A lot of our customers assemble locks, valves and small electrical fittings, and they still have people picking loose parts out of boxes. They're mid-sized firms with one maintenance fitter each. I'd like us to build them a robot cell that takes parts in bulk, finds them with a camera and hands them on with a six-axis arm. Reckon on 120 cells a year. Parts are 12 to 20 mm across where you hold them, up to 100 g, some round and some flat-sided, and often damp from washing. They change several times a week, with no new tooling and nobody swapping hands. Parts that aren't picked must get back to the bulk by themselves.

It should hold 200 litres of plastic parts or 200 kg of metal ones, tipped in no higher than 1 m. I want ten parts a minute, put down within 0.5 mm every time. The arm carries 6 kg at an ISO 9409-1-40-4-M6 flange and reaches 1.3 m from its turning axis to the wrist centre. Its controller is bought, with its own cabinet and supply. The rest runs on 230 V single phase, 1,200 W at most, and 6 bar air. If the air fails, it mustn't drop the part.

Apart from the arm's swing it has to stand on 3 by 3 m. Everything comes in through a door 1.2 m wide and 2.3 m high, no unit over 350 kg. Floors are concrete, out of level by 15 mm either way; drilling is allowed for the arm only. The customer puts up the fence. Stop buttons must still work with one failed contact, and the fitter should be able to clean out the parts' way in 15 minutes with hex keys. We're a sheet-metal and machine shop with a jobbing foundry nearby: no press tools and no moulds.

The designer's answer:

## What the brief comes down to

- **Smallest part: 12 mm.** Every gap along the parts' way must be well under that.
- **Six seconds a part**, including two swings of the arm.
- **Arm:** 6 kg at 1.3 m, plus its own weight.
- **Bin:** 2,000 N on a sloping floor.
- **Door:** no unit wider than 1.2 m.

## Getting parts from a low bin to a camera

| Choice | Taken | Rejected, and why |
|---|---|---|
| Build | Hopper, cabinet and arm stand as three units | One frame: about 2.37 m wide, too big for the door |
| Presenting parts | Flat reversible belt under a camera | Bowl feeder: its track is tooled for each part |
| Lifting | Cleated belt leaning 17° from upright | 45° belt: the same 1.61 m rise takes 1.12 m more floor, 3.58 m in all |
| Arm's stand | Own anchored pedestal | On the cabinet: the arm's reactions would shake the camera |
| Hand | Two-jaw and three-jaw grippers on one 45° bracket | One gripper: a hand change between flat and round parts |

The elevator tips a few parts down two chutes onto the 250 mm picking belt. The belt stops under the camera and the arm picks. With the elevator standing, the belt then reverses and drops the rest onto a return conveyor, which runs over the hopper's rim.

The bin floor falls 35° and its backs 63°. The section is roughly a triangle of 1,085 by 570 mm, 917 mm wide, or 0.28 m³. Less the casing and corner deflectors, about 245 litres remain. Three 40 mm tubes carry the floor. If one took the whole load, it would see 2,000 N × 917 / 8 / 3,470 mm³ = 66 MPa.

Boot and casing back stand 3 mm from the cleats' tips. Skirts lap the belts' edges 1 mm above them. At 25 N m and 33 mm radius, the elevator pulls 760 N.

## An arm with its cables inside

Shoulder offset, upper arm and forearm give 160 + 590 + √(720² + 185²) = 1,493 mm to the wrist centre. The J1 motor stands 90 mm beside its axis and drives a hollow reducer through gears. That frees the middle for a tube of 35 mm bore, through which the 23.5 mm bundle of sixteen lines passes.

Base, turret and upper arm are ductile iron. Elbow, forearm and wrist are aluminium, because each kilogram in the forearm costs J2 about 11 N m. The J5 and J6 motors sit 135 and 192 mm behind the wrist centre and drive by toothed belts.

I estimate 18, 22, 10 and 3 kg for upper arm, elbow, forearm and wrist. Stretched level with 6 kg, J2 holds (18×0.30 + 22×0.69 + 10×1.14 + 3×1.36 + 6×1.51) × 9.81 = 443 N m. At 1.3 m the worst pose has the upper arm level and the forearm raised: (18×0.30 + 22×0.66 + 10×1.00 + 3×1.17 + 6×1.32) × 9.81 = 406 N m.

| Axis | Needs, N m | Rated / peak, N m | Reducer |
|---|---|---|---|
| J1 | acceleration only | 400 / 980 | cycloidal, 117.5:1 with the gears |
| J2 | 406 at 1.3 m | 400 / 1,000 | cycloidal, 121:1 |
| J3 | about 153 | 167 / 412 | cycloidal, 121:1 |
| J4 | about 12 | 36 / 98 | strain wave, 50:1 and belt |
| J5 | about 12 | 22 / 43 | strain wave, 80:1 |
| J6 | about 6 | 11 / 33 | strain wave, 50:1 |

The figures for J2 to J6 take the load's centre 80 mm beyond the flange and, for J6, 100 mm off its axis. The reducers' own output bearings carry J1 to J4; their tilting moments still need checking against the makers' data. Eight M10 screws hold the upper arm to J2. At 50 kN each and 0.15 friction they pass 8 × 50 kN × 0.15 × 0.048 m = 2.9 kN m, against 1.0 at peak.

The pedestal must be anchored. Standing loose, 195 kg × 9.81 × 0.178 m resists only 340 N m.

## Overruns

J2 ends on two urethane pads. Each takes an estimated 200 J in 15 mm of squeeze; that doesn't stop the stretched, loaded arm at full speed: the masses above, times their stretched distances squared, make 44 kg m², and at 190° a second they alone bring ½ × 44 kg m² × (3.3 rad/s)² = 240 J. Larger pads must take that plus rotor, drive and the arm's weight, and may cost J2 some travel; they have to be worked out and tested. J1 ends on a 22 mm steel pin. The drive's peak puts 980 N m / 0.138 m × 72 mm / 1,045 mm³ = 490 MPa on it, so its steel must yield well above that. An overrun at full speed bends it and it is replaced. It must still stop the stretched, loaded arm as it bends; that has to be worked out and tested. J3 ends on 22 mm buffers; whether they stop forearm and load at full speed is still to be worked out and tested. J4, J5 and J6 have no hard stops; the controller limits them.

## Making 120 a year without dies

| Pieces | Material | Process |
|---|---|---|
| Base, turret, upper arm | ductile iron | sand cast, milled |
| Elbow, forearm, wrist body | aluminium A356 | sand cast, milled |
| Forearm and junction covers | PA12 | nylon powder printing |
| J1 gears | 16MnCr5 | turned, hobbed, case-hardened |
| Drums, shafts, flange | steel C45 | turned |
| Frames, pedestal | S235 tube; hopper rim 304 | sawn, welded; the S235 powder-coated |
| Bin, boot, chutes, beds, belt skirts; the elevator's sides, back and hatch | stainless 304 | laser-cut, folded where needed |
| Doors, panels, hood | DC01 | laser-cut, folded where needed, powder-coated |
| Conveyor rails | 6063-T6 flat bar | sawn, drilled in a jig; the return's also grooved |

Sand casting asks for 1.5° draft, 3 mm of stock on machined faces and openings for the cores. Printing suits the curved covers, which would otherwise need moulds. Damp parts slide mostly on stainless, so a scratch there doesn't rust. The elevator's sides, back and hatch are stainless too: coated mild steel would need touching up.

Bought parts include motors, reducers, belts, bearings, grippers, camera, light and electrics.

## Cables that twist, and lines that stop

Clamps below and above J1 spread its twist over about 0.6 m of cable. At J2 and J3 the lines loop outside the hubs in a braided sleeve. Lines for J3 and beyond end in in-line plugs, so one of those motors or the whole forearm comes off without pulling the harness.

Air and signals reach the hand through a rotary feed-through. Latching valves and a check valve are meant to hold the grip if the air fails.

Three two-channel stop buttons go to a safety relay. It drops two contactors in series and opens the arm controller's external stop.

## Putting it together and keeping it running

The arm is built from the base out, with elbow, forearm and wrist as one group. Cabinet and hopper are welded and coated before drums and belts go in. On site the units are levelled, the pedestal is shimmed and anchored, and the return conveyor goes in from behind.

Conveyor belts close with a hinge pin and tension by jack screws. Boot and hatch come off with eight M5 screws. The doors lift off.

## Check against the brief

- **Parts of 12 to 20 mm, round or flat:** met. Fingers close to 10 and open to 22 mm. Two jaws grip with 2 × 50 N × 0.15 = 15 N; a 100 g part weighs 1 N.
- **No new tooling:** met. Both grippers stay on, and their 10 to 22 mm covers all parts.
- **Leftovers returned:** to be tested. The belts lead back to the bin, but damp parts may stick.
- **200 litres or 200 kg:** 200 kg met, with 66 MPa in a single tube against S235's yield of 235; 200 litres to be tested. The bin measures about 245 litres to its rim, but the baffle across it may leave a hollow behind it. Full of steel it would be overloaded, so a fill mark, not in the model yet, is to be etched on both its sides, where 200 kg of loose steel levels off in the first cell. A mark won't stop a full tip: bearers, frame and feet must be worked out for 245 litres × an estimated 4.5 kg of loose steel = 1,100 kg, and may get heavier.
- **Tipping height 1 m:** met, 850 mm, or 870 with the feet raised.
- **Ten a minute:** to be tested. Half a turn takes about 1.1 s, which leaves 3.8 s for the rest.
- **Within 0.5 mm:** to be tested. First the joints' play and the camera's error must be added up: one arc-minute in J1 alone is 0.38 mm at 1.3 m.
- **Reach 1.3 m:** met, 1,493 mm.
- **6 kg at 1.3 m:** missed by a little for a continuous hold. In the worst pose J2 needs about 406 N m against 400 rated, and at full stretch it exceeds that rating by a tenth. Both are well under its peak, so short holds and moves are to be tested. J2 needs a drive rated well above 406 N m, as the masses are estimates; a larger reducer changes its seats in turret and upper arm, and pushes out the stop pads, which clear the present one by 5 mm. J3's 153 N m against 167 is also too close for estimates: its drive must be worked out again from weighed parts.
- **Tool flange:** met in its threads, dowel and pilot. Its rim, 63 mm across, is larger than the standard's. Does the buyer have tools that must fit over the standard rim?
- **3 by 3 m:** met, about 2.37 by 2.46 m.
- **Door:** met. The hopper is 1,071 mm wide over its feet and stop button; the cabinet is 2,029 mm high.
- **350 kg a unit:** to be tested by weighing. I estimate 220 kg for the hopper and 615 kg in all, but the drawn pieces add up to about 698 kg.
- **Floor out by 15 mm:** met for hopper and cabinet, not yet for the pedestal. Hopper and cabinet have feet that give 18 down and 20 up. The pedestal has none, and between a floor 15 high and 15 low it needs up to 30 mm under a sole plate. Slotted steel shims for that, not drawn yet, must come with it, as wide as the sole plates, and floor anchors that much longer. Only the pedestal needs drilling.
- **1,200 W:** met. The 480 W supply at 90% efficiency and √3 × 1.1 A × 230 V for the elevator's three-phase motor make at most about 1.0 kW.
- **Grip without air:** to be tested, by cutting the 6 bar supply and timing the hold.
- **Stop with one failed contact:** met for the feeder by two channels throughout. For the arm it is to be tested with the bought controller, which must take a two-channel stop.
- **Clean-out in 15 minutes:** to be tested.
- **Customer's fence:** its line is still to be drawn. The arm reaches over the hopper, so whoever fills it must stand outside the swing.

Also open: at top speed the J1 to J3 motors turn at about 4,000 rpm and the other three at about 5,000, above the 3,000 at which their torque is rated. Full speed is for short moves; the motors' heating over a six-second cycle must be worked out from their makers' curves.

## Weak overrun stops, tight shoulder and elbow drives and an overfilled bin

The model that follows has none of these changes yet. J2's pads and drive, J3's buffers and drive, J1's pin, the pedestal's shims and the bin all hold up the release.

design.py (build123d, millimetres) builds the pieces and their assembly, and ends with product, the parts list, where each made piece names the folder of its shop programs. Its other words: bodies: what moves as one, the first standing still; joins: how the copies of a body hold; joints: a tree, each at 0 in the pose drawn; stops: copies that meet at the end of a range; couples: gears, screws, belts and cables; cables: drawn only; order: each copy with the way it comes from, and how far; show: about six seconds of the product at work; stands: false if it is held, hung or bolted down; mounted: what a wall, door or bench holds; carries: the load of its use; yearly: how many are made in a year; spec: the ratings, loads, sizes and flows of such a product; drives: what moves each axis; tools: tool points with their payload. Part 1 of 7:

FILE: design.py
"""Vision parts-feeding cell: hopper with elevator, picking cabinet, and a six-axis arm on a pedestal."""
import functools
import math
from bisect import bisect
from itertools import accumulate, cycle

from build123d import *


# ---------------------------------------------------------------- shop standards
PITCH = {3: 0.5, 4: 0.7, 5: 0.8, 6: 1, 8: 1.25, 10: 1.5, 12: 1.75, 16: 2}
TAP_DRILL = {3: 2.5, 4: 3.3, 5: 4.2, 6: 5, 8: 6.8, 10: 8.5, 12: 10.2, 16: 14}
CLEAR = {3: 3.4, 4: 4.5, 5: 5.5, 6: 6.6, 8: 9, 10: 11, 12: 13.5, 16: 17.5}
CAP_HEAD = {3: (5.5, 2.5), 4: (7, 3), 5: (8.5, 4), 6: (10, 5), 8: (13, 6), 10: (16, 8), 12: (18, 10), 16: (24, 14)}  # ISO 4762: head, key
BUTTON_HEAD = {4: (7.6, 2.2, 2.5), 5: (9.5, 2.75, 3), 6: (10.5, 3.3, 4)}  # ISO 7380: head, height, key
STOCK = 3  # on the machined faces of castings
DRAFT, BLEND = 1.5, 2.5  # of castings: degrees, and the radius in their inside corners
LEAD = 0.6  # lead-in of bores and spigots
EDGE_BREAK = 0.3  # the cut edges of panels and plates are broken by hand before folding, welding and coating
ADD, CUT = Mode.ADD, Mode.SUBTRACT
CENTRE = [(0, 0)]
WAY = {"x": Vector(1, 0, 0), "y": Vector(0, 1, 0), "z": Vector(0, 0, 1)}


# ---------------------------------------------------------------- features
# A feature runs along "x", "y" or "z" from one level to another; its points are the two other coordinates, in their order.
def across(axis, level):
    return {"x": Plane.YZ.offset(level), "y": Plane.XZ.offset(-level), "z": Plane.XY.offset(level)}[axis]


def polar(r, angle, centre=(0, 0)):
    return centre[0] + r * math.cos(math.radians(angle)), centre[1] + r * math.sin(math.radians(angle))


def bolt_circle(d, count, first=0, centre=(0, 0)):
    return [polar(d / 2, first + 360 * k / count, centre) for k in range(count)]


def grid(us, vs):
    return [(u, v) for u in us for v in vs]


def both(size, middle=0):
    return middle - size / 2, middle + size / 2


def oblong(u0, u1, v0, v1):
    return [(u0, v0), (u1, v0), (u1, v1), (u0, v1)]


def octagon(width, corner):
    a, b = width / 2, width / 2 - corner
    return [(a, -b), (a, b), (b, a), (-b, a), (-a, b), (-a, -b), (-b, -a), (b, -a)]


def grow(sketch, axis, start, end, mode=ADD, taper=0):
    way = WAY[axis] * math.copysign(1, end - start)
    faces = [face if face.normal_at().dot(way) > 0 else -face for face in sketch.faces()]
    extrude(faces, abs(end - start), dir=way, taper=taper, mode=mode)


def prism(axis, points, start, end, r=0, mode=ADD, taper=0):
    with BuildSketch(across(axis, start)) as outline:
        with BuildLine():
            Polyline(*points, close=True)
        make_face()
        if r:
            fillet(outline.vertices(), r)
    grow(outline.sketch, axis, start, end, mode, taper)


def block(x0, x1, y0, y1, z0, z1, mode=ADD):
    with Locations(((x0 + x1) / 2, (y0 + y1) / 2, (z0 + z1) / 2)):
        Box(abs(x1 - x0), abs(y1 - y0), abs(z1 - z0), mode=mode)


def turned(axis, profile, at=CENTRE, mode=ADD):
    """Revolves a profile of (radius, level) points about each point of at."""
    plane, solids = across(axis, 0), []
    for point in at:
        foot = plane.from_local_coords(point)
        corners = [foot + plane.x_dir * r + WAY[axis] * level for r, level in profile]
        solids.append(Solid.revolve(Face(Wire.make_polygon(corners)), 360, Axis(foot, WAY[axis])))
    add(solids, mode=mode)


def rod(axis, d, start, end, at=CENTRE, mode=ADD, taper=0):
    top = d / 2 - abs(end - start) * math.tan(math.radians(taper))
    turned(axis, [(0, start), (d / 2, start), (top, end), (0, end)], at, mode)


def ring(axis, outer, inner, start, end, mode=ADD):
    turned(axis, [(inner / 2, start), (outer / 2, start), (outer / 2, end), (inner / 2, end)], mode=mode)


def hole(axis, d, start, end, at=CENTRE):
    rod(axis, d, start, end, at, CUT)


def seat(axis, d, face, floor, at=CENTRE):
    """A bore with a lead-in."""
    mouth = face + math.copysign(LEAD, floor - face)
    turned(axis, [(0, face), (d / 2 + LEAD, face), (d / 2, mouth), (d / 2, floor), (0, floor)], at, CUT)


def tapped(axis, m, face, end, at=CENTRE):
    """A blind thread, drilled three pitches deeper."""
    floor = end + math.copysign(3 * PITCH[m], end - face)
    turned(axis, [(0, face), (m / 2, face), (m / 2, end), (TAP_DRILL[m] / 2, end), (TAP_DRILL[m] / 2, floor), (0, floor)], at, CUT)


def ridge(axis, level, fall, reach):
    """Drafts the end of a casting to both sides of the parting, y = 0: it stands at level there, and falls by fall at reach."""
    roof = [(-reach, level - fall), (0, level), (reach, level - fall), (reach, level + 3 * fall), (-reach, level + 3 * fall)]
    prism("x", roof, -reach, reach, mode=CUT) if axis == "z" else prism("z", [(v, y) for y, v in roof], 90, 280, mode=CUT)


def inside_corners(part):
    sides, corners = {}, ShapeList()
    for face in part.faces():
        for edge in face.edges():
            sides.setdefault(edge, []).append(face.normal_at(edge @ 0.5))
    for edge, normals in sides.items():
        turn = normals[0] - normals[-1]
        if turn.length > 0.35 and part.is_inside(edge @ 0.5 + turn.normalized() * 0.2):
            corners.append(edge)
    return corners


def slots(axis, length, width, start, end, at, angle=0):
    with BuildSketch(across(axis, start)) as outline:
        with Locations(*at):
            SlotOverall(length, width, rotation=angle)
    grow(outline.sketch, axis, start, end, CUT)


MARK_L, MARK_W, MARK_DEPTH = 12, 2, 1  # each joint has two notches that stand in line at its zero, to which its encoder is set


def zero_mark(way, face, r, angle, centre=(0, 0)):
    """A radial notch across the edge, at r, of the face that looks along way."""
    slots(way[1], MARK_L, MARK_W, face, face - MARK_DEPTH * (1 if way[0] == "+" else -1), [polar(r, angle, centre)], angle)


def hexagon(axis, flats, start, end, at=CENTRE, mode=ADD):
    with BuildSketch(across(axis, start)) as outline:
        with Locations(*at):
            RegularPolygon(flats / 2, 6, major_radius=False)
    grow(outline.sketch, axis, start, end, mode)


def folded(axis, points, t, start, end, radii=None):
    """Sheet of thickness t, bent along a line of points; the metal lies left of the line. radii: inside, one a corner."""
    corners, left, right = [Vector(p) for p in points], [], []
    runs = [(b - a).normalized() for a, b in zip(corners, corners[1:])]
    normals = [Vector(-run.Y, run.X) for run in runs]
    for side, shift in ((right, 0), (left, t)):
        last = corners[0] + normals[0] * shift
        for k, corner in enumerate(corners[1:-1]):
            turn = math.atan2(runs[k].cross(runs[k + 1]).Z, runs[k].dot(runs[k + 1]))
            inside = radii[k] if radii else t
            r = inside + t if turn > 0 else -inside
            centre = corner - runs[k] * abs(r * math.tan(turn / 2)) + normals[k] * r
            arc = [centre - n * (r - shift) for n in (normals[k], (normals[k] + normals[k + 1]).normalized(), normals[k + 1])]
            side += [Edge.make_line(last, arc[0]), Edge.make_three_point_arc(*arc)]
            last = arc[2]
        side.append(Edge.make_line(last, corners[-1] + normals[-1] * shift))
    ends = [Edge.make_line(corners[k], corners[k] + normals[k] * t) for k in (0, -1)]
    grow(across(axis, start) * Face(Wire(right + left + ends)), axis, start, end)


def section(x, half_y, half_z, n):
    """A full oval across x (n = 2: an ellipse) that leans in from y = 0 by the draft."""
    edges, lean = [], min(math.tan(math.radians(DRAFT)) * half_y, 0.5 * half_z)
    for wide in (half_y, -half_y):
        turns = [k * math.pi / 400 for k in range(401)]
        rise = [abs(math.sin(t)) ** (2 / n) if 0 < k < 400 else 0 for k, t in enumerate(turns)]
        fine = [Vector(x, wide * r, (half_z - lean * r) * math.copysign(abs(math.cos(t)) ** (2 / n), math.cos(t))) for t, r in zip(turns, rise)]
        run = [0, *accumulate((b - a).length for a, b in zip(fine, fine[1:]))]
        spots = [(bisect(run, s := run[-1] * k / 12) - 1, s) for k in range(1, 12)]
        points = [fine[0], *(fine[i] + (fine[i + 1] - fine[i]) * ((s - run[i]) / (run[i + 1] - run[i])) for i, s in spots), fine[-1]]
        ways = [Vector(0, way * wide, -lean).normalized() * (run[-1] / 12) for way in (1, -1)]
        edges.append(Edge.make_spline(points, ways, parameters=list(range(13)), scale=False))
    return Wire(edges)


def lofted(rows, count=36):
    """A smooth solid through rows (x, half width, half height, n), taken at even steps so that it doesn't bulge."""
    steps = [math.hypot(b[0] - a[0], max(abs(b[1] - a[1]), abs(b[2] - a[2]))) for a, b in zip(rows, rows[1:])]
    rates = [[(v - u) / h for u, v in zip(a, b)] for a, b, h in zip(rows, rows[1:], steps)]
    slopes = [rates[0], *([2 * p * q / (p + q) if p * q > 0 else 0 for p, q in zip(a, b)] for a, b in zip(rates, rates[1:])), rates[-1]]
    sections = []
    for i in range(count):
        s, k = i * sum(steps) / (count - 1), 0
        while k < len(steps) - 1 and s > steps[k]:
            s, k = s - steps[k], k + 1
        t, h = s / steps[k], steps[k]
        weights = (1 + 2 * t) * (1 - t) ** 2, t * (1 - t) ** 2 * h, t * t * (3 - 2 * t), t * t * (t - 1) * h
        sections.append(section(*(sum(w * v for w, v in zip(weights, values)) for values in zip(rows[k], slopes[k], rows[k + 1], slopes[k + 1]))))
    return Solid.make_loft(sections)


def spur_teeth(module, teeth, backlash, start, end):
    """Involute teeth of 20 degrees about z, with a tooth on +x."""
    pitch = module * teeth / 2
    base, root, tip = pitch * math.cos(math.radians(20)), pitch - 1.25 * module, pitch + module
    involute = lambda r: math.degrees(math.tan(a := math.acos(min(base / r, 1))) - a)
    half = lambda r: math.degrees((math.pi * module / 2 - backlash) / 2 / pitch) + involute(pitch) - involute(r)
    with BuildSketch(across("z", start)) as wheel:
        with BuildLine():
            for k in range(teeth):
                mid = 360 * k / teeth
                ThreePointArc(*(polar(r, mid - half(r)) for r in (root, pitch, tip)))
                ThreePointArc(polar(tip, mid - half(tip)), polar(tip, mid), polar(tip, mid + half(tip)))
                ThreePointArc(*(polar(r, mid + half(r)) for r in (tip, pitch, root)))
                Line(polar(root, mid + half(root)), polar(root, mid + 360 / teeth - half(root)))
        make_face()
    grow(wheel.sketch, "z", start, end)


# ---------------------------------------------------------------- placing
def pointing(way, level=0, point=(0, 0), turn=0):
    """The place whose z points along way ("+y", "-x" ...), at a level on that axis."""
    axis = way[1]
    plane = across(axis, level)
    return Plane(plane.from_local_coords(point), plane.x_dir, WAY[axis] * (1 if way[0] == "+" else -1)).location * Rot(0, 0, turn)


def pattern(frame, way, level, points):
    return [frame * pointing(way, level, point) for point in points]


def patterns(frames, way, level, points):
    return [place for frame in frames for place in pattern(frame, way, level, points)]


def both_sides(frame, axis, level, points):
    return pattern(frame, f"-{axis}", -level, points) + pattern(frame, f"+{axis}", level, points)


def spot(frame, x=0, y=0, z=0):
    return [round(v, 3) for v in (frame * Pos(x, y, z)).position]


def toward(frame, x, y, z):
    return [round(v, 6) for v in ((frame * Pos(x, y, z)).position - frame.position).normalized()]


def many(name, count, first=1):
    return [f"{name}-{k}" for k in range(first, first + count)]


def threads(m, face, end, at=CENTRE, axis="z"):
    ends = [[list(across(axis, level).from_local_coords(point)) for level in (face, end)] for point in at]
    return [{"male": False, "d": m, "pitch": PITCH[m], "from": a, "to": b} for a, b in ends]


# ---------------------------------------------------------------- standard parts
# The arm's screws are of class 12.9. They, and all set screws, go in with medium thread-locker
@functools.cache
def make_cap_screw(m, length):
    head, key = CAP_HEAD[m]
    with BuildPart() as screw:
        turned("z", [(0, -length), (0.39 * m, -length), (m / 2, 0.12 * m - length), (m / 2, 0), (head / 2, 0), (head / 2, 0.9 * m), (head / 2 - 0.1 * m, m), (0, m)])
        hexagon("z", key, m, 0.45 * m, mode=CUT)
    return screw.part


@functools.cache
def make_button_screw(m, length):
    head, height, key = BUTTON_HEAD[m]
    with BuildPart() as screw:
        turned("z", [(0, -length), (0.39 * m, -length), (m / 2, 0.12 * m - length), (m / 2, 0), (head / 2, 0), (head / 2, 0.15 * height), (0.4 * head, 0.6 * height), (0.22 * head, height), (0, height)])
        hexagon("z", key, height, 0.3 * height, mode=CUT)
    return screw.part


@functools.cache
def make_set_screw(m, length):
    with BuildPart() as screw:
        turned("z", [(0, -length), (0.39 * m, -length), (m / 2, 0.12 * m - length), (m / 2, 0), (0, 0)])
        hexagon("z", m / 2, 0, -0.4 * length, mode=CUT)
    return screw.part


@functools.cache
def make_hex_screw(m, length, flats, head):
    with BuildPart() as screw:
        turned("z", [(0, -length), (0.42 * m, -length), (m / 2, 0.08 * m - length), (m / 2, 0), (0, 0)])
        hexagon("z", flats, 0, head)
    return screw.part


RIVET_HOLE, RIVET_NUT_L, RIVET_SHANK = 7, 9.5, 2  # M5 blind rivet nut with a flush head, as set


@functools.cache
def make_rivet_nut():
    with BuildPart() as nut:
        ring("z", RIVET_HOLE + 0.04, 5, 0, -RIVET_NUT_L)
        hole("z", 5.8, 0, -RIVET_SHANK)
    return nut.part


@functools.cache
def make_sleeve(outer, inner, length):
    """Washers and spacers."""
    with BuildPart() as sleeve:
        ring("z", outer, inner, 0, length)
    return sleeve.part


@functools.cache
def make_bearing_ring(bore, outside, width, outer):
    race = (bore + outside) / 2
    with BuildPart() as bearing:
        if outer:
            ring("z", outside, race + 0.25 * (outside - bore), 0, width)
            ring("z", race + 0.3 * (outside - bore), race - 0.2 * (outside - bore) + 0.06, 0.5, width - 0.5)  # balls and seals
        else:
            ring("z", race - 0.2 * (outside - bore), bore, 0, width)
    return bearing.part


@functools.cache
def make_dowel(d, length):
    with BuildPart() as pin:
        turned("z", [(0, 0), (d / 2 - LEAD, 0), (d / 2, LEAD), (d / 2, length - LEAD), (d / 2 - LEAD, length), (0, length)])
    return pin.part


@functools.cache
def make_o_ring(bore, cord):
    with BuildPart() as seal:
        Torus((bore + cord) / 2, cord / 2)
    return seal.part


@functools.cache
def make_lip_seal(shaft, outside, width):
    section = [(0.12, 0), (1, 0), (1, 1), (0.75, 1), (0.75, 0.3), (0.35, 0.3), (0.3, 0.85), (0, 0.7)]
    with BuildPart() as seal:
        turned("z", [(shaft / 2 + out * (outside - shaft) / 2, up * width) for out, up in section])
    return seal.part


@functools.cache
def make_grommet(panel_hole, bore, t):
    lip = panel_hole / 2 + min(2.5, 0.08 * panel_hole)
    with BuildPart() as grommet:
        turned("z", [(bore / 2, -2), (lip, -2), (lip, 0), (panel_hole / 2, 0), (panel_hole / 2, t), (panel_hole / 2 + 3, t), (panel_hole / 2 + 1, t + 3), (bore / 2, t + 3)])
    return grommet.part


@functools.cache
def make_core_plug(d, depth):
    with BuildPart() as plug:
        turned("z", [(0, 0), (d / 2 - 1, 0), (d / 2, 1), (d / 2, depth), (d / 2 - 1.2, depth), (d / 2 - 1.2, 1.2), (0, 1.2)])
    return plug.part

# ================================================================ the arm
# Axes. The arm's front is -x, and the upper arm lies on the +y side.
ARM_AT = (1062, 640)
PEDESTAL_H = 630
PEDESTAL_TURN = -17
SHOULDER_OUT, SHOULDER_H = 160, 485
UPPER_ARM_L = 590
ELBOW_OFFSET = 185
FOREARM_L = 720
FLANGE_OUT = 100
J1_ANGLE, J2_ANGLE, J3_ANGLE, J5_ANGLE = -6, 62.5, 66, 42  # from the base's front, from upright, from square, from straight
J2 = (-SHOULDER_OUT, SHOULDER_H)
ARM_FACE = 140  # the outputs of J2 and J3, beside the arm's plane

# Servomotors: frame, spigot, its height, bolt circle, screw, flange, shaft, its length, body, encoder cap, its length
MOTOR_130 = (130, 110, 6, 145, 8, 12, 22, 55, 178, 82, 42)
MOTOR_80 = (80, 70, 3, 90, 5, 8, 19, 35, 118, 62, 32)
MOTOR_60 = (60, 50, 3, 70, 4, 8, 14, 23, 75, 54, 20)
MOTOR_40 = (40, 30, 2.5, 46, 4, 7, 8, 23, 88, 38, 20)
KEY = {22: (6, 2.5, 2.8), 19: (6, 2.5, 2.8)}  # DIN 6885: width, height over the shaft, depth in the hub
FLAT = 0.5  # under a set screw
END_BELL, SEAM = 5, 1  # the seam round a motor's rear end


def motor_screws(motor, centre=(0, 0)):
    return bolt_circle(motor[3], 4, 45, centre)


def motor_outlets(motor):
    """Where the power and the encoder lead leave, on the motor's +x side."""
    frame, body, cap, cap_l = motor[0], motor[8], motor[9], motor[10]
    out = 26 if frame > 100 else 12 if frame > 60 else 5
    return (frame / 2 + out, 0, -0.62 * body), (cap / 2 + out, 0, -body - cap_l / 2)


@functools.cache
def make_motor_case(motor):
    frame, spigot, spigot_h, pcd, m, flange, shaft, _, body, cap, _ = motor
    with BuildPart() as case:
        prism("z", octagon(frame, 0.2 * frame), -flange, -body)
        if frame > 60:
            for y in (-0.24, -0.17, 0.17, 0.24):  # cooling grooves
                for side in (-1, 1):
                    block(*both(3, side * frame / 2), *both(0.025 * frame, y * frame), -flange - 6, -body + 8, CUT)
                    block(*both(0.025 * frame, y * frame), *both(3, side * frame / 2), -flange - 6, -body + 8, CUT)
            hole("z", CAP_HEAD[m][0] + 4, -flange, -body, motor_screws(motor))
            with BuildSketch(across("z", END_BELL - body)) as seam:
                Rectangle(frame + 2, frame + 2)
                Polygon(*octagon(frame - 2 * SEAM, 0.2 * frame), mode=CUT)
            grow(seam.sketch, "z", END_BELL - body, END_BELL + SEAM - body, CUT)
        prism("z", octagon(frame, 0.06 * frame), 0, -flange)
        turned("z", [(0, 0), (spigot / 2, 0), (spigot / 2, spigot_h - LEAD), (spigot / 2 - LEAD, spigot_h), (0, spigot_h)])
        power = motor_outlets(motor)[0]
        rod("x", 0.22 * frame, frame / 2 - 2, power[0], [power[1:]])
        hole("z", CLEAR[m] if frame > 60 else m, 0, -flange, motor_screws(motor))
        hole("z", shaft + 0.1, spigot_h, -body)
        hole("z", 0.5 * frame + 1, -0.14 * body, -0.7 * body)  # stator bore
        hole("z", 0.72 * frame, -0.76 * body, -body)  # room of the brake
    return case.part


@functools.cache
def make_motor_rotor(motor):
    frame, _, spigot_h, _, _, _, shaft, length, body, cap, cap_l = motor
    with BuildPart() as rotor:
        turned("z", [(0, length), (shaft / 2 - LEAD, length), (shaft / 2, length - LEAD), (shaft / 2, -body - 0.5 * cap_l), (0, -body - 0.5 * cap_l)])
        rod("z", 0.5 * frame, -0.14 * body - 0.3, -0.7 * body + 0.3)  # magnets
        rod("z", 0.56 * frame, -0.8 * body - 0.1, -0.83 * body + 0.1)  # brake disc
        rod("z", 0.6 * cap, -body - 0.5 * cap_l, -body - 0.5 * cap_l - 1.5)  # code disc
        if shaft in KEY:
            block(0, shaft / 2 + KEY[shaft][1], *both(KEY[shaft][0]), spigot_h + 12, length - 3)
            hole("z", 6, length, length - 16)
        else:
            block(shaft / 2 - FLAT, shaft, -shaft, shaft, spigot_h + 1, length, CUT)
    return rotor.part


@functools.cache
def make_motor_brake(motor):
    frame, shaft, body = motor[0], motor[6], motor[8]
    with BuildPart() as brake:
        ring("z", 0.72 * frame, shaft + 3, -0.76 * body, -body)
        hole("z", 0.58 * frame, -0.8 * body, -0.83 * body)
    return brake.part


@functools.cache
def make_motor_encoder(motor):
    frame, body, cap, cap_l = motor[0], motor[8], motor[9], motor[10]
    end, lead = -body - cap_l, motor_outlets(motor)[1]
    with BuildPart() as encoder:
        turned("z", [(0, -body), (0.47 * frame, -body), (0.47 * frame, -body - 3), (cap / 2 - 0.1, -body - 3), (cap / 2 - 1, end + 2), (cap / 2 - 3, end), (0, end)])
        rod("x", 0.45 * cap_l, cap / 2 - 4, lead[0], [lead[1:]])
        hole("z", 0.72 * cap, -body, end + 3)
        if frame > 60:
            rod("z", 5, -body - 3, -body - 5, bolt_circle(cap / 2 + 0.47 * frame, 4, 30))  # heads of the cap's screws
    return encoder.part


# ---------------------------------------------------------------- harness clamps and plugs
# Two screws draw a cap toward its jaw, and squeeze a slit rubber liner onto the lines. Own place: the jaw's fixing screw at the origin.
CLAMP_REACH, CLAMP_T, CLAMP_BORE, CLAMP_WALL, CLAMP_GAP, CLAMP_W, CLAMP_EAR = 60, 12, 30, 6, 2, 54, 13
CLAMP_SCREWS = [(y, CLAMP_T / 2) for y in both(42)]
BUNDLE, SLEEVE, LINER_GRIP = 23.5, 19, 0.5  # across all sixteen lines, and across the braided sleeve round the eleven that pass J2


def clamp_half(side):
    rod("z", CLAMP_BORE + 2 * CLAMP_WALL, 0, CLAMP_T, [(CLAMP_REACH, 0)])
    block(CLAMP_REACH, CLAMP_REACH + side * CLAMP_EAR, *both(CLAMP_W), 0, CLAMP_T)
    block(CLAMP_REACH + side * CLAMP_GAP / 2, CLAMP_REACH - side * CLAMP_W, *both(CLAMP_W), 0, CLAMP_T, CUT)
    hole("z", CLAMP_BORE, 0, CLAMP_T, [(CLAMP_REACH, 0)])


@functools.cache
def make_clamp_jaw():
    with BuildPart() as jaw:
        prism("z", oblong(0, CLAMP_REACH, *both(2 * CLAMP_T)), 0, CLAMP_T)
        rod("z", 2 * CLAMP_T, 0, CLAMP_T)
        clamp_half(-1)
        hole("z", CLEAR[8], 0, CLAMP_T)
        hole("x", 5, CLAMP_REACH, CLAMP_REACH - CLAMP_EAR, CLAMP_SCREWS)
    return jaw.part


@functools.cache
def make_clamp_cap():
    with BuildPart() as cap:
        clamp_half(1)
        hole("x", CLEAR[5], CLAMP_REACH, CLAMP_REACH + CLAMP_EAR, CLAMP_SCREWS)
    return cap.part


POWER_PLUG, SIGNAL_PLUG, AIR_UNION = (13, 36), (11, 32), (9, 30)  # across and long, mated; a half passes each bore of the arm beside the other lines


@functools.cache
def make_line_plug(size):
    """Both halves, about their parting."""
    r, end = size[0] / 2, size[1] / 2
    half = [(r - 0.5, 0.5), (r, 1), (r, end - 4), (r - 1.5, end), (0, end)]
    with BuildPart() as plug:
        turned("z", half + [(x, -z) for x, z in half[::-1]])
    return plug.part


# ---------------------------------------------------------------- base
FOOT, FOOT_H, BASE_BOLTS = 296, 26, grid(both(250), both(250))
BOLT_SEAT = FOOT_H - 2
DOWEL_HOLES = grid(both(268), both(204))
BASE_DOWELS = DOWEL_HOLES[1::2]
DOWEL_SLOT, DOWEL_SLOT_R, DOWEL_SLOT_H = oblong(*both(12, BASE_DOWELS[0][0]), *both(8.04, BASE_DOWELS[0][1])), 3.2, 16  # takes up the dowels' pitch
BASE_W, BASE_CORNER, BASE_H, BASE_WALL, BASE_THROAT = 262, 52, 250, 10, 196
J1_SPIGOT, J1_SPIGOT_L = 204, 10
J1_CASE_SCREWS = bolt_circle(232, 12, 15)
PANEL_FACE, PANEL_W, PANEL_Z = 137, 150, (48, 218)
PANEL_WINDOW = oblong(-58, 58, 68, 202)
PANEL_SCREWS = grid(both(132), (58, 133, 208))
BATTERY_FACE, BATTERY_W, BATTERY_Z = 136, 124, (70, 190)
BATTERY_WINDOW = oblong(-44, 44, 84, 176)
BATTERY_SCREWS = grid(both(106), (80, 180))
STOP_R, STOP_LUG_W = 142, 52
STOP_SCREWS = [(-STOP_R, y) for y in both(24)]
STOP_LUG = [(-115, 190), (-124, 194), (-164, 234), (-164, BASE_H + STOCK), (-115, BASE_H + STOCK)]


@functools.cache
def base_room():
    with BuildPart() as room:
        prism("z", octagon(BASE_W - 2 * BASE_WALL + 2, BASE_CORNER - 5), -STOCK, BASE_H - 25, r=12, taper=1.8)
        fillet(room.faces().sort_by(Axis.Z)[-1].edges(), 6)
        rod("z", BASE_THROAT, BASE_H - 26, BASE_H + STOCK)
    return room.part


@functools.cache
def base_skin():
    with BuildPart() as skin:
        prism("z", oblong(*both(FOOT), *both(FOOT)), -STOCK, FOOT_H, r=20, taper=DRAFT)
        prism("z", octagon(BASE_W, BASE_CORNER), FOOT_H, BASE_H + STOCK, r=20, taper=1.8)
        prism("z", oblong(100, PANEL_FACE + 6, *both(PANEL_W + 8)), FOOT_H, PANEL_Z[1] + 6, r=8, taper=1)
        prism("z", oblong(*both(BATTERY_W + 8), 100, BATTERY_FACE + 6), FOOT_H, BATTERY_Z[1] + 6, r=8, taper=1)
        prism("y", STOP_LUG, *both(STOP_LUG_W))
        fillet(inside_corners(skin.part), BLEND)
    return skin.part


def make_base():
    with BuildPart() as base:
        add(base_skin())
        add(base_room(), mode=CUT)
        block(-FOOT, FOOT, -FOOT, FOOT, 0, -STOCK, CUT)
        block(-FOOT, FOOT, -FOOT, FOOT, BASE_H, BASE_H + STOCK, CUT)
        block(PANEL_FACE, FOOT, -90, 90, FOOT_H + 8, BASE_H, CUT)
        block(-80, 80, BATTERY_FACE, FOOT, FOOT_H + 8, BASE_H, CUT)
        seat("z", J1_SPIGOT, BASE_H, BASE_H - J1_SPIGOT_L - 1)
        prism("x", PANEL_WINDOW, 105, PANEL_FACE, r=12, mode=CUT)
        prism("y", BATTERY_WINDOW, 105, BATTERY_FACE, r=12, mode=CUT)
        hole("z", CLEAR[16], 0, FOOT_H, BASE_BOLTS)
        hole("z", 32, BOLT_SEAT, FOOT_H, BASE_BOLTS)
        hole("z", 8.02, 0, FOOT_H, DOWEL_HOLES)
        prism("z", DOWEL_SLOT, 0, DOWEL_SLOT_H, r=DOWEL_SLOT_R, mode=CUT)
        tapped("z", 8, BASE_H, BASE_H - 15, J1_CASE_SCREWS + STOP_SCREWS)
        tapped("x", 5, PANEL_FACE, PANEL_FACE - 9, PANEL_SCREWS)
        tapped("y", 4, BATTERY_FACE, BATTERY_FACE - 8, BATTERY_SCREWS)
    return base.part


STOP_BLOCK = (26, 44, 20)


def make_stop_block():
    long, wide, high = STOP_BLOCK
    with BuildPart() as stop:
        prism("z", oblong(*both(long), *both(wide)), 0, high, r=3)
        hole("z", CLEAR[8], 0, high, [(0, y) for _, y in STOP_SCREWS])
        hole("z", 14, high - 8, high, [(0, y) for _, y in STOP_SCREWS])
    return stop.part


# Connector plate: x across the base's rear, y up, z out.
PANEL_T = 4
SOCKETS, SOCKET_HOLES = [(-16, 140), (34, 140)], grid(both(32), both(103))  # heavy-duty housing, size 16 B
AIR_INLET, PANEL_EARTH, BARB_L = (-49, 84), (-49, 112), 8
HARNESS_X, HARNESS_Z, HARNESS_T, HARNESS_W = 56, 72, 8, 40
HARNESS_SCREW = (HARNESS_X + CLAMP_REACH, 0)


def make_connector_plate():
    with BuildPart() as plate:
        prism("z", oblong(*both(PANEL_W), *PANEL_Z), 0, PANEL_T, r=5)
        for x, y in SOCKETS:
            prism("z", oblong(*both(35, x), *both(86, y)), 0, PANEL_T, r=3, mode=CUT)
            hole("z", 4, 0, PANEL_T, [(x + u, y + v) for u, v in SOCKET_HOLES])
        hole("z", CLEAR[5], 0, PANEL_T, PANEL_SCREWS)
        hole("z", 6, 0, PANEL_T, [AIR_INLET])
    return plate.part


def make_harness_bracket():
    """Carries the clamp between the sockets and the loop under J1, so that the terminals take no twist or pull."""
    with BuildPart() as bracket:
        with BuildSketch() as outline:
            with Locations((PANEL_FACE, 0)):
                Rectangle(PANEL_FACE - HARNESS_SCREW[0] + CLAMP_T, HARNESS_W, align=(Align.MAX, Align.CENTER))
            fillet(outline.vertices().sort_by(Axis.X)[:2], 8)
        extrude(amount=HARNESS_T)
        hole("z", 8, 0, HARNESS_T, [HARNESS_SCREW])
    return bracket.part


@functools.cache
def make_socket():
    with BuildPart() as socket:
        prism("z", oblong(*both(43), *both(113)), 0, 4, r=4)
        prism("z", oblong(*both(41), *both(93)), 4, 28, r=5)
        prism("z", oblong(*both(34), *both(84)), 28, 20, r=3, mode=CUT)
        prism("z", oblong(*both(33), *both(80)), 0, -14, r=3)  # insert with its terminals
        hole("z", 3.6, 20, 12, grid((-9, 0, 9), (-30, -18, -6, 6, 18, 30)))
        for side in (-1, 1):  # locking levers
            for x in (-22.5, 20.5):
                prism("x", [(side * 22, 30), (side * 30, 10), (side * 40, 10), (side * 47, 22), (side * 47, 33), (side * 26, 35)], x, x + 2)
            block(-22.5, 22.5, side * 44, side * 47, 28, 33)
        hole("z", CLEAR[4], 0, 4, SOCKET_HOLES)
    return socket.part


@functools.cache
def make_air_fitting():
    with BuildPart() as fitting:
        rod("z", 3, -PANEL_T - 2 - BARB_L, 0)
        rod("z", 6, -PANEL_T - 2, 0)
        hexagon("z", 12, 0, 8)
        rod("z", 11, 8, 18)
        hole("z", 2, -PANEL_T - 2 - BARB_L, 18)
        hole("z", 6, 6, 18)
    return fitting.part


# Encoder batteries, on the inside of the side plate
BATTERY_T, BOARD, BOARD_T, BOARD_LIFT = 4, (80, 80), 1.6, 5
BOARD_Z = sum(BATTERY_Z) / 2
BOARD_HOLES, BATTERY_PLUG = grid(both(70), both(70)), (0, -26)
CELL_ROWS, HOLDER_PEGS = (20, 0), [(-23.25, 6), (23.25, -6)]


def make_battery_plate():
    with BuildPart() as plate:
        prism("z", oblong(*both(BATTERY_W), *both(BATTERY_Z[1] - BATTERY_Z[0])), 0, BATTERY_T, r=5)
        hole("z", CLEAR[4], 0, BATTERY_T, [(x, z - BOARD_Z) for x, z in BATTERY_SCREWS])
        hole("z", 3, 0, BATTERY_T, BOARD_HOLES)
    return plate.part


def make_battery_board():
    with BuildPart() as board:
        prism("z", oblong(*both(BOARD[0]), *both(BOARD[1])), 0, BOARD_T)
        hole("z", 3.2, 0, BOARD_T, BOARD_HOLES)
        hole("z", 2.6, 0, BOARD_T, [(x, row + y) for row in CELL_ROWS for x, y in HOLDER_PEGS])
    return board.part


# ---------------------------------------------------------------- J1: hollow cycloidal reducer, on the base's top face
J1_CASE, J1_FLANGE, J1_FLANGE_T, J1_CARRIER = 216, 248, 12, 196
J1_DRAIN, J1_DRAIN_Y = (0, J1_FLANGE_T + 11), J1_CASE / 2 - 1
TURRET_Z = 314
J1_H = TURRET_Z - BASE_H
J1_CARRIER_SCREWS = bolt_circle(174, 8, 22.5)
J1_INPUT, J1_BORE, J1_INPUT_H = 72, 46, J1_H + 8
J1_SEAL, J1_FACE_RING = (40, 47, 4), 156  # the lip seal on the cable tube and the O-ring under the turret keep the gears' grease in
GEAR_SCREWS = bolt_circle(59, 6)
GEAR_MODULE, PINION_TEETH, GEAR_TEETH, BACKLASH = 1.5, 26, 94, 0.08
J1_MOTOR_AT = (0, -GEAR_MODULE * (PINION_TEETH + GEAR_TEETH) / 2)


PORT_SEAT, PORT_THREAD = 20, 12


def grease_port(axis, outside, face, end, at):
    """Each cycloidal reducer has two: grease is pumped in at one until it comes out fresh at the other."""
    hole(axis, PORT_SEAT, face, outside, [at])
    hole(axis, 10, face, face + math.copysign(PORT_THREAD, end - face), [at])
    hole(axis, TAP_DRILL[10], face, end, [at])


def make_j1_case():
    top, inner = J1_H - 1.5, J1_CARRIER / 2 + 0.1
    with BuildPart() as case:
        turned("z", [(inner, -J1_SPIGOT_L), (J1_SPIGOT / 2 - LEAD, -J1_SPIGOT_L), (J1_SPIGOT / 2, LEAD - J1_SPIGOT_L), (J1_SPIGOT / 2, 0), (J1_FLANGE / 2, 0), (J1_FLANGE / 2, J1_FLANGE_T),
                     (J1_CASE / 2, J1_FLANGE_T), (J1_CASE / 2, top - 1), (J1_CASE / 2 - 1, top), (inner, top), (inner, 44), (inner - 4, 44), (inner - 4, 12), (inner, 12)])
        ring("z", J1_SPIGOT + 1, J1_SPIGOT - 3.2, -6.4, -3.6, CUT)  # O-ring groove
        hole("z", CLEAR[8], 0, J1_FLANGE_T, J1_CASE_SCREWS)
        grease_port("y", J1_CASE / 2, J1_DRAIN_Y, 0, J1_DRAIN)
        zero_mark("+z", top, J1_CASE / 2, 90)
    return case.part


def make_j1_carrier():
    r = J1_CARRIER / 2
    with BuildPart() as carrier:
        turned("z", [(J1_INPUT / 2 + 0.05, -J1_SPIGOT_L), (r, -J1_SPIGOT_L), (r, 11.9), (r - 4, 11.9), (r - 4, 44.1), (r, 44.1), (r, J1_H), (CHAMBER / 2, J1_H), (CHAMBER / 2, J1_H + 4 - LEAD),
                     (CHAMBER / 2 - LEAD, J1_H + 4), (J1_INPUT / 2 + 0.05, J1_H + 4), (J1_INPUT / 2 + 0.05, 44.1), (48, 44.1), (48, 11.9), (J1_INPUT / 2 + 0.05, 11.9)])
        ring("z", J1_FACE_RING + 4.8, J1_FACE_RING - 0.8, J1_H - 1.5, J1_H, CUT)  # O-ring groove
        hole("z", CLEAR[10], -J1_SPIGOT_L, J1_H, J1_CARRIER_SCREWS)
    return carrier.part


def make_j1_input():
    with BuildPart() as shaft:
        ring("z", J1_INPUT, J1_BORE, -J1_SPIGOT_L + 2, J1_INPUT_H)
        ring("z", 95, J1_INPUT - 1, 12, 44)
        hole("z", 5, J1_INPUT_H, J1_INPUT_H - 12, GEAR_SCREWS)
    return shaft.part


GEAR_Z, GEAR_W, GEAR_RECESS, GEAR_WEB = 18, 14, 3, 12  # over the reducer's input


def centre_gear_profile():
    tip, top = GEAR_MODULE * (GEAR_TEETH + 2) / 2, GEAR_Z + GEAR_W
    return [(J1_SEAL[1] / 2, 0), (J1_INPUT / 2 + 0.01, 0), (J1_INPUT / 2 + 0.01, LEAD - GEAR_RECESS), (J1_INPUT / 2 + LEAD, -GEAR_RECESS), (44, -GEAR_RECESS), (44, GEAR_Z), (tip, GEAR_Z), (tip, top), (37, top), (37, GEAR_WEB),
            (J1_SEAL[1] / 2 + LEAD, GEAR_WEB), (J1_SEAL[1] / 2, GEAR_WEB - LEAD)]


def make_centre_gear():
    with BuildPart() as gear:
        spur_teeth(GEAR_MODULE, GEAR_TEETH, BACKLASH, GEAR_Z, GEAR_Z + GEAR_W)
        hole("z", 80, GEAR_Z, GEAR_Z + GEAR_W)
        turned("z", [(min(r, 50), z) for r, z in centre_gear_profile()])
        hole("z", CLEAR[5], 0, GEAR_WEB, GEAR_SCREWS)
    return gear.part


PINION_Z, PINION_HUB, PINION_HUB_L, PINION_W = 16, 34, 20, 18  # from the motor's flange
PINION_SCREW_Z = 9


def pinion_profile():
    bore, tip, end = MOTOR_130[6] / 2 + 0.005, GEAR_MODULE * (PINION_TEETH + 2) / 2, PINION_HUB_L + PINION_W
    return [(bore, LEAD), (bore + LEAD, 0), (PINION_HUB / 2, 0), (PINION_HUB / 2, PINION_HUB_L), (tip, PINION_HUB_L), (tip, end), (bore, end)]


def make_pinion():
    shaft, end = MOTOR_130[6], PINION_HUB_L + PINION_W
    with BuildPart() as pinion:
        spur_teeth(GEAR_MODULE, PINION_TEETH, BACKLASH, PINION_HUB_L, end)
        hole("z", 30, PINION_HUB_L, end)
        turned("z", [(min(r, PINION_HUB / 2), z) for r, z in pinion_profile()])
        block(0, shaft / 2 + KEY[shaft][2], *both(KEY[shaft][0]), 0, end, CUT)
        hole("y", 5, 0, PINION_HUB, [(0, PINION_SCREW_Z)])
    return pinion.part


J1_TUBE, J1_TUBE_BORE, J1_TUBE_L, J1_TUBE_HEAD = 42, 35, 150, (48, 4)


def j1_tube_profile():
    r, bore, track = J1_TUBE / 2, J1_TUBE_BORE / 2, J1_SEAL[0] / 2
    head, high = J1_TUBE_HEAD[0] / 2, J1_TUBE_HEAD[1]
    return [(bore, -J1_TUBE_L + 1), (bore + 1, -J1_TUBE_L), (track - 0.5, -J1_TUBE_L), (track, 1.5 - J1_TUBE_L), (track, -25), (r - 0.02, -23), (r - 0.02, 0), (head, 0), (head, high), (bore + 1.5, high), (bore, high - 1.5)]


def make_j1_cable_tube():
    with BuildPart() as tube:
        turned("z", j1_tube_profile())
    return tube.part


# A plate under the J1 motor's spigot, with a lip seal on the shaft and an O-ring round it, keeps the grease from the motor
SEAL_PLATE, SEAL_PLATE_T, MOTOR_SEAL, SEAL_PLATE_RING = 60, 9, (MOTOR_130[6], 35, 7), (56.8, 2)
SEAL_GROOVE_Z = both(2.8, -5)


def seal_plate_profile():
    """z = 0 lies on the motor; the hole passes the shaft's key."""
    r, seat_r, end = SEAL_PLATE / 2 - 0.03, MOTOR_SEAL[1] / 2, -SEAL_PLATE_T
    return [(seat_r - 3, 0), (seat_r - 3, end + MOTOR_SEAL[2]), (seat_r, end + MOTOR_SEAL[2]), (seat_r, end + LEAD), (seat_r + LEAD, end), (r - LEAD, end), (r, end + LEAD), (r, 0)]


def make_seal_plate():
    with BuildPart() as plate:
        turned("z", seal_plate_profile())
        ring("z", SEAL_PLATE + 1, SEAL_PLATE_RING[0], *SEAL_GROOVE_Z, CUT)
    return plate.part


# ---------------------------------------------------------------- J2 and J3: cycloidal reducers; z = 0 is the output face
# flange, spigot, carrier, flange's depth, spigot's depth, carrier's depth, case screws (circle, size), output screws (circle, count), pilot, input gear's sleeve, seal
REDUCER_190 = (190, 160, 130, 40, 58, 64, (175, 8), (96, 8), 60, 35, 52)
REDUCER_145 = (145, 124, 100, 36, 50, 58, (134.5, 6), (70, 6), 44, 30, 47)
CASE_NOSE, PILOT_H, SEAL_W = 16, 4, 7


def case_screws(reducer, centre=(0, 0)):
    return bolt_circle(reducer[6][0], 12, 15, centre)


def output_screws(reducer, centre=(0, 0)):
    return bolt_circle(*reducer[7], 180 / reducer[7][1], centre)


def make_reducer_case(reducer):
    flange, spigot, carrier, seat_z, end = reducer[:5]
    inner = carrier / 2 + 0.1
    with BuildPart() as case:
        turned("z", [(inner, -1.5), (spigot / 2 - 2, -1.5), (spigot / 2 - 1, -2.5), (spigot / 2 - 1, -CASE_NOSE), (flange / 2, -CASE_NOSE), (flange / 2, -seat_z), (spigot / 2, -seat_z), (spigot / 2, LEAD - end),
                     (spigot / 2 - LEAD, -end), (inner, -end), (inner, -seat_z), (inner + 5, -seat_z), (inner + 5, -CASE_NOSE), (inner, -CASE_NOSE)])
        ring("z", spigot + 1, spigot - 3.2, -seat_z - 8.4, -seat_z - 5.6, CUT)  # O-ring groove
        hole("z", CLEAR[reducer[6][1]], -CASE_NOSE, -seat_z, case_screws(reducer))
        zero_mark("+z", -1.5, spigot / 2 - 2, 0)
    return case.part


def make_reducer_carrier(reducer):
    carrier, seat_z, end, pilot, sleeve = reducer[2], reducer[3], reducer[5], reducer[8], reducer[9]
    with BuildPart() as part:
        turned("z", [(0, PILOT_H), (pilot / 2 - LEAD, PILOT_H), (pilot / 2, PILOT_H - LEAD), (pilot / 2, 0), (carrier / 2, 0), (carrier / 2, -end), (0, -end)])
        ring("z", carrier + 10, carrier - 2, -CASE_NOSE - 0.1, -seat_z + 0.1)  # the two cycloid discs
        hole("z", sleeve + 1, -end, -14)
        hole("z", 10, 0, -18, output_screws(reducer))
    return part.part


def make_input_gear(motor, reducer):
    shaft, length, sleeve = motor[6], motor[7], reducer[9]
    with BuildPart() as gear:
        ring("z", sleeve, shaft, motor[2] + 1, length)
        block(0, shaft / 2 + KEY[shaft][2], *both(KEY[shaft][0]), 0, length, CUT)
        ring("z", sleeve, CLEAR[6], length, length + 4)
        spur_teeth(1.5, 16, BACKLASH, length + 4, length + 18)
        hole("z", 11, length + 8, length + 18)
        hole("z", CLEAR[6], length, length + 8)
    return gear.part


BUFFER, BUFFER_L, BUFFER_GRIP = 22, 30, 18


@functools.cache
def make_buffer():
    with BuildPart() as buffer:
        turned("z", [(4.2, 0), (BUFFER / 2, 0), (BUFFER / 2, BUFFER_L - 1), (BUFFER / 2 - 1, BUFFER_L), (7, BUFFER_L), (7, BUFFER_GRIP), (4.2, BUFFER_GRIP)])
    return buffer.part


STOP_PAD, STOP_PAD_L, STOP_PAD_STUD = 40, 30, 12


@functools.cache
def make_stop_pad():
    with BuildPart() as pad:
        turned("z", [(0, -STOP_PAD_STUD), (3.1, -STOP_PAD_STUD), (4, 1 - STOP_PAD_STUD), (4, 0), (STOP_PAD / 2, 0), (STOP_PAD / 2, STOP_PAD_L - 2), (STOP_PAD / 2 - 2, STOP_PAD_L), (0, STOP_PAD_L)])
    return pad.part


# ---------------------------------------------------------------- turret
DRUM, CHAMBER, CHAMBER_TOP, MOTOR_PAD_Z = 228, 152, 362, 392
J2_MOTOR_Y, J2_SEAT_Y = 40, ARM_FACE - REDUCER_190[3]
CHEEK_Y = (J2_MOTOR_Y + STOCK, J2_SEAT_Y - STOCK)
CHEEK = [polar(103, 208, J2), (-236, 366), (-205, 319), (-60, 319), (62, 352), (36, 412), polar(103, 42, J2)]
J2_MOTOR_PAD, J2_CASE_PAD = 170, 198
J2_TRAVEL, OVERRUN = (90, -150), 1  # back and forward from upright; the pads are met so many degrees beyond
J2_STOP_R, J2_STOP_Y, J2_LUG_T = 120, ARM_FACE - STOP_PAD / 2, 28
J2_STOPS = [(0, 13, 1), (270, -10, -1)]  # the radius to which a pad's face is parallel, its offset, and the way it looks round the axis
LUG_FOOT_Y, PILLAR_SEAT_Y = J2_SEAT_Y, CHEEK_Y[1] - 1
PIN_AT, PIN_Z, PIN_D, PIN_L, PIN_HEAD_Z = (138, 0), 364, 22, 110, 368
PIN_SHANK, PIN_COLLAR, PIN_TIP, PIN_BUFFER_L = 30, (28, 6), 16, 20  # it tapers from a collar to a buffered tip
TURRET_EARTH = (56, 10)
BREATHER_AT, BREATHER_Z = (J2[0], 70), SHOULDER_H + 98
GREASE_AT, GREASE_Y = (0, 364), -141
J2_DRAIN, J2_DRAIN_X = (70, SHOULDER_H - 55), -245
TURRET_MARK = ("-z", TURRET_Z, DRUM / 2, 90)
STEP_Z, STEP_Y, TURRET_CLAMP_Y = MOTOR_PAD_Z - 6, -25, 3  # the harness clamp lies on a step of the motor's pad, over the tube
TURRET_CLAMP_SCREW = (-CLAMP_REACH, TURRET_CLAMP_Y)
J1_TUBE_Z, SEAL_PLATE_Z = STEP_Z - J1_TUBE_HEAD[1], MOTOR_PAD_Z - MOTOR_130[2]
SEAL_PLATE_FLOOR = SEAL_PLATE_Z - SEAL_PLATE_T - 0.1
# The harness crosses the upper arm's plane in a braided sleeve, clamped on a pillar at the turret and at the elbow
PILLAR_L, PILLAR_SEAT = 70, 18
TURRET_PILLAR, TURRET_PILLAR_TURN = (-85, 351), 24
PINION_WELL, WELL_FLOOR = 48, 333
CHEEK_WAY, CHEEK_HOLE = (-6, 422), 30


def at_stop(stop, along=0, behind=0, centre=J2, turn=0):
    """The point (x, z) so far along a J2 pad's face from its middle, and so far behind it."""
    angle, offset, way = stop
    return polar(offset - way * behind, angle + turn + 90, polar(J2_STOP_R + along, angle + turn, centre))


def stop_outline(stop, front, back, wide=STOP_PAD):
    return [at_stop(stop, side * wide / 2, behind) for side, behind in ((-1, front), (1, front), (1, back), (-1, back))]


REAR_PAD, FRONT_PAD = ([round(v, 3) for v in at_stop(stop, 0, STOP_PAD_L)] for stop in J2_STOPS)

@functools.cache
def turret_skin():
    with BuildPart() as skin:
        turned("z", [(0, TURRET_Z - 5), (DRUM / 2, TURRET_Z - 5), (DRUM / 2, 368), (DRUM / 2 - 4, 376), (DRUM / 2 - 14, 381), (0, 386)])
        ridge("z", TURRET_Z - 5, -3, 120)
        with BuildSketch(across("y", CHEEK_Y[0])) as cheek:
            with BuildLine():
                Polyline(*CHEEK)
                ThreePointArc(CHEEK[-1], polar(103, 120, J2), CHEEK[0])
            make_face()
            fillet(cheek.vertices().filter_by(lambda v: v.Y < 420), 14)
        grow(cheek.sketch, "y", *CHEEK_Y, taper=DRAFT)
        rod("y", J2_MOTOR_PAD, CHEEK_Y[0], J2_MOTOR_Y - STOCK, [J2])
        rod("y", J2_CASE_PAD, CHEEK_Y[1], J2_SEAT_Y + STOCK, [J2], taper=5)
        pad = [(-73, 380), (-46, 325), (46, 325), (73, 380), (73, MOTOR_PAD_Z + 7), (-73, MOTOR_PAD_Z + 7)]
        prism("y", pad, 0, -158, r=4, taper=DRAFT)
        prism("y", pad, 0, 32, r=4, taper=DRAFT)
        prism("x", [(-160, 378), (-122, 328), (-122, 300), (-160, 300)], -80, 80, mode=CUT)
        for end in (-24, 24):
            prism("y", [(100, 328), (156, 335), (159, 376), (100, 376)], 0, end, r=4, taper=3)  # lug of the stop pin
        for end in (-22, CHEEK_Y[0] + 2):
            prism("y", [(-100, 321), (-150, 321), (-186, 346), (-186, 362), (-100, 376)], 0, end, r=6, taper=3)  # gusset
        for stop in J2_STOPS:
            prism("y", stop_outline(stop, STOP_PAD_L - STOCK, STOP_PAD_L + J2_LUG_T, STOP_PAD + 2), CHEEK_Y[1] - 1, ARM_FACE, r=3, taper=DRAFT)
        fillet(inside_corners(skin.part).filter_by(lambda edge: edge.is_closed), BLEND)
    return skin.part


def make_turret():
    with BuildPart() as turret:
        add(turret_skin())
        hole("z", DRUM + 2, TURRET_Z, TURRET_Z - 8)
        block(-75, 75, -160, 34, MOTOR_PAD_Z, MOTOR_PAD_Z + 8, CUT)
        block(-75, 75, STEP_Y, 34, STEP_Z, MOTOR_PAD_Z, CUT)
        hole("y", J2_MOTOR_PAD + 1, J2_MOTOR_Y, J2_MOTOR_Y - STOCK, [J2])
        hole("y", J2_CASE_PAD + 1, J2_SEAT_Y, J2_SEAT_Y + STOCK, [J2])
        # J1
        seat("z", CHAMBER, TURRET_Z, CHAMBER_TOP)
        hole("z", J1_TUBE, CHAMBER_TOP, STEP_Z)
        hole("z", J1_TUBE_HEAD[0] + 0.5, J1_TUBE_Z, MOTOR_PAD_Z)
        seat("z", MOTOR_130[1], MOTOR_PAD_Z, MOTOR_PAD_Z - 7, [J1_MOTOR_AT])
        seat("z", SEAL_PLATE, MOTOR_PAD_Z - 7, SEAL_PLATE_FLOOR, [J1_MOTOR_AT])
        hole("z", PINION_WELL, MOTOR_PAD_Z, WELL_FLOOR, [J1_MOTOR_AT])
        tapped("z", 8, MOTOR_PAD_Z, MOTOR_PAD_Z - 15, motor_screws(MOTOR_130, J1_MOTOR_AT))
        tapped("z", 5, STEP_Z, STEP_Z - 10, [TURRET_EARTH])
        tapped("z", 8, STEP_Z, STEP_Z - 15, [TURRET_CLAMP_SCREW])
        tapped("z", 10, TURRET_Z, TURRET_Z + 18, J1_CARRIER_SCREWS)
        hole("z", CLEAR[8], PIN_Z, PIN_HEAD_Z, [PIN_AT])
        hole("z", 15, PIN_HEAD_Z, 380, [PIN_AT])
        hole("z", PIN_D + 0.02, PIN_Z, 325, [PIN_AT])
        hole("z", PIN_COLLAR[0] + 2, PIN_Z - PIN_SHANK + 0.5, 325, [PIN_AT])
        grease_port("y", -160, GREASE_Y, J1_MOTOR_AT[1], GREASE_AT)
        zero_mark(*TURRET_MARK)
        # J2
        seat("y", REDUCER_190[1], J2_SEAT_Y, ARM_FACE - REDUCER_190[4] - 1, [J2])
        hole("y", REDUCER_190[2] + 4, J2_SEAT_Y, J2_MOTOR_Y + 20, [J2])
        seat("y", MOTOR_130[1], J2_MOTOR_Y, J2_MOTOR_Y + 7, [J2])
        seat("y", REDUCER_190[10], J2_MOTOR_Y + 7, J2_MOTOR_Y + 9 + SEAL_W, [J2])
        hole("y", REDUCER_190[9] + 5, J2_MOTOR_Y, J2_SEAT_Y, [J2])
        tapped("y", 8, J2_SEAT_Y, J2_SEAT_Y - 15, case_screws(REDUCER_190, J2))
        tapped("y", 8, J2_MOTOR_Y, J2_MOTOR_Y + 15, motor_screws(MOTOR_130, J2))
        seat("y", CHEEK_HOLE, CHEEK_Y[1], CHEEK_Y[0], [CHEEK_WAY])
        for stop in J2_STOPS:
            prism("y", stop_outline(stop, STOP_PAD_L - STOCK - 1, STOP_PAD_L, STOP_PAD + 4), LUG_FOOT_Y, ARM_FACE, mode=CUT)
        tapped("z", 8, REAR_PAD[1], REAR_PAD[1] - 15, [(REAR_PAD[0], J2_STOP_Y)])
        tapped("x", 8, FRONT_PAD[0], FRONT_PAD[0] + 15, [(J2_STOP_Y, FRONT_PAD[1])])
        hole("z", 48.5, BREATHER_Z, BREATHER_Z + 10, [BREATHER_AT])
        hole("z", 16, BREATHER_Z, BREATHER_Z - 12, [BREATHER_AT])
        hole("z", TAP_DRILL[16], BREATHER_Z, SHOULDER_H + 60, [BREATHER_AT])
        grease_port("x", J2_DRAIN_X - 12, J2_DRAIN_X, J2[0], J2_DRAIN)
        hole("y", PILLAR_SEAT, CHEEK_Y[1], PILLAR_SEAT_Y, [TURRET_PILLAR])
        tapped("y", 8, PILLAR_SEAT_Y, PILLAR_SEAT_Y - 14, [TURRET_PILLAR])
    return turret.part


def stop_pin_profile():
    r, tip, collar, neck = PIN_D / 2 - 0.03, PIN_TIP / 2 - 0.03, PIN_COLLAR[0] / 2, -PIN_SHANK - PIN_COLLAR[1]
    return [(0, -PIN_L), (tip - 1, -PIN_L), (tip, 1 - PIN_L), (tip, PIN_BUFFER_L - PIN_L), (r, neck - 4), (r + 1, neck - 1), (collar, neck), (collar, -PIN_SHANK), (r, -PIN_SHANK), (r, -LEAD), (r - LEAD, 0), (0, 0)]


def make_stop_pin():
    with BuildPart() as pin:
        turned("z", stop_pin_profile())
        tapped("z", 8, 0, -19)
    return pin.part


def make_breather():
    with BuildPart() as cap:
        turned("z", [(2, -10), (8, -10), (8, 0), (20, 0), (20, 4), (24, 4), (24, 20), (22, 22), (0, 22), (0, 8), (2, 8)])
    return cap.part


@functools.cache
def make_grease_plug():
    with BuildPart() as plug:
        rod("z", 10, -8, 0)
        rod("z", 15, 0, 4)
        hexagon("z", 5, 4, 0, mode=CUT)
    return plug.part
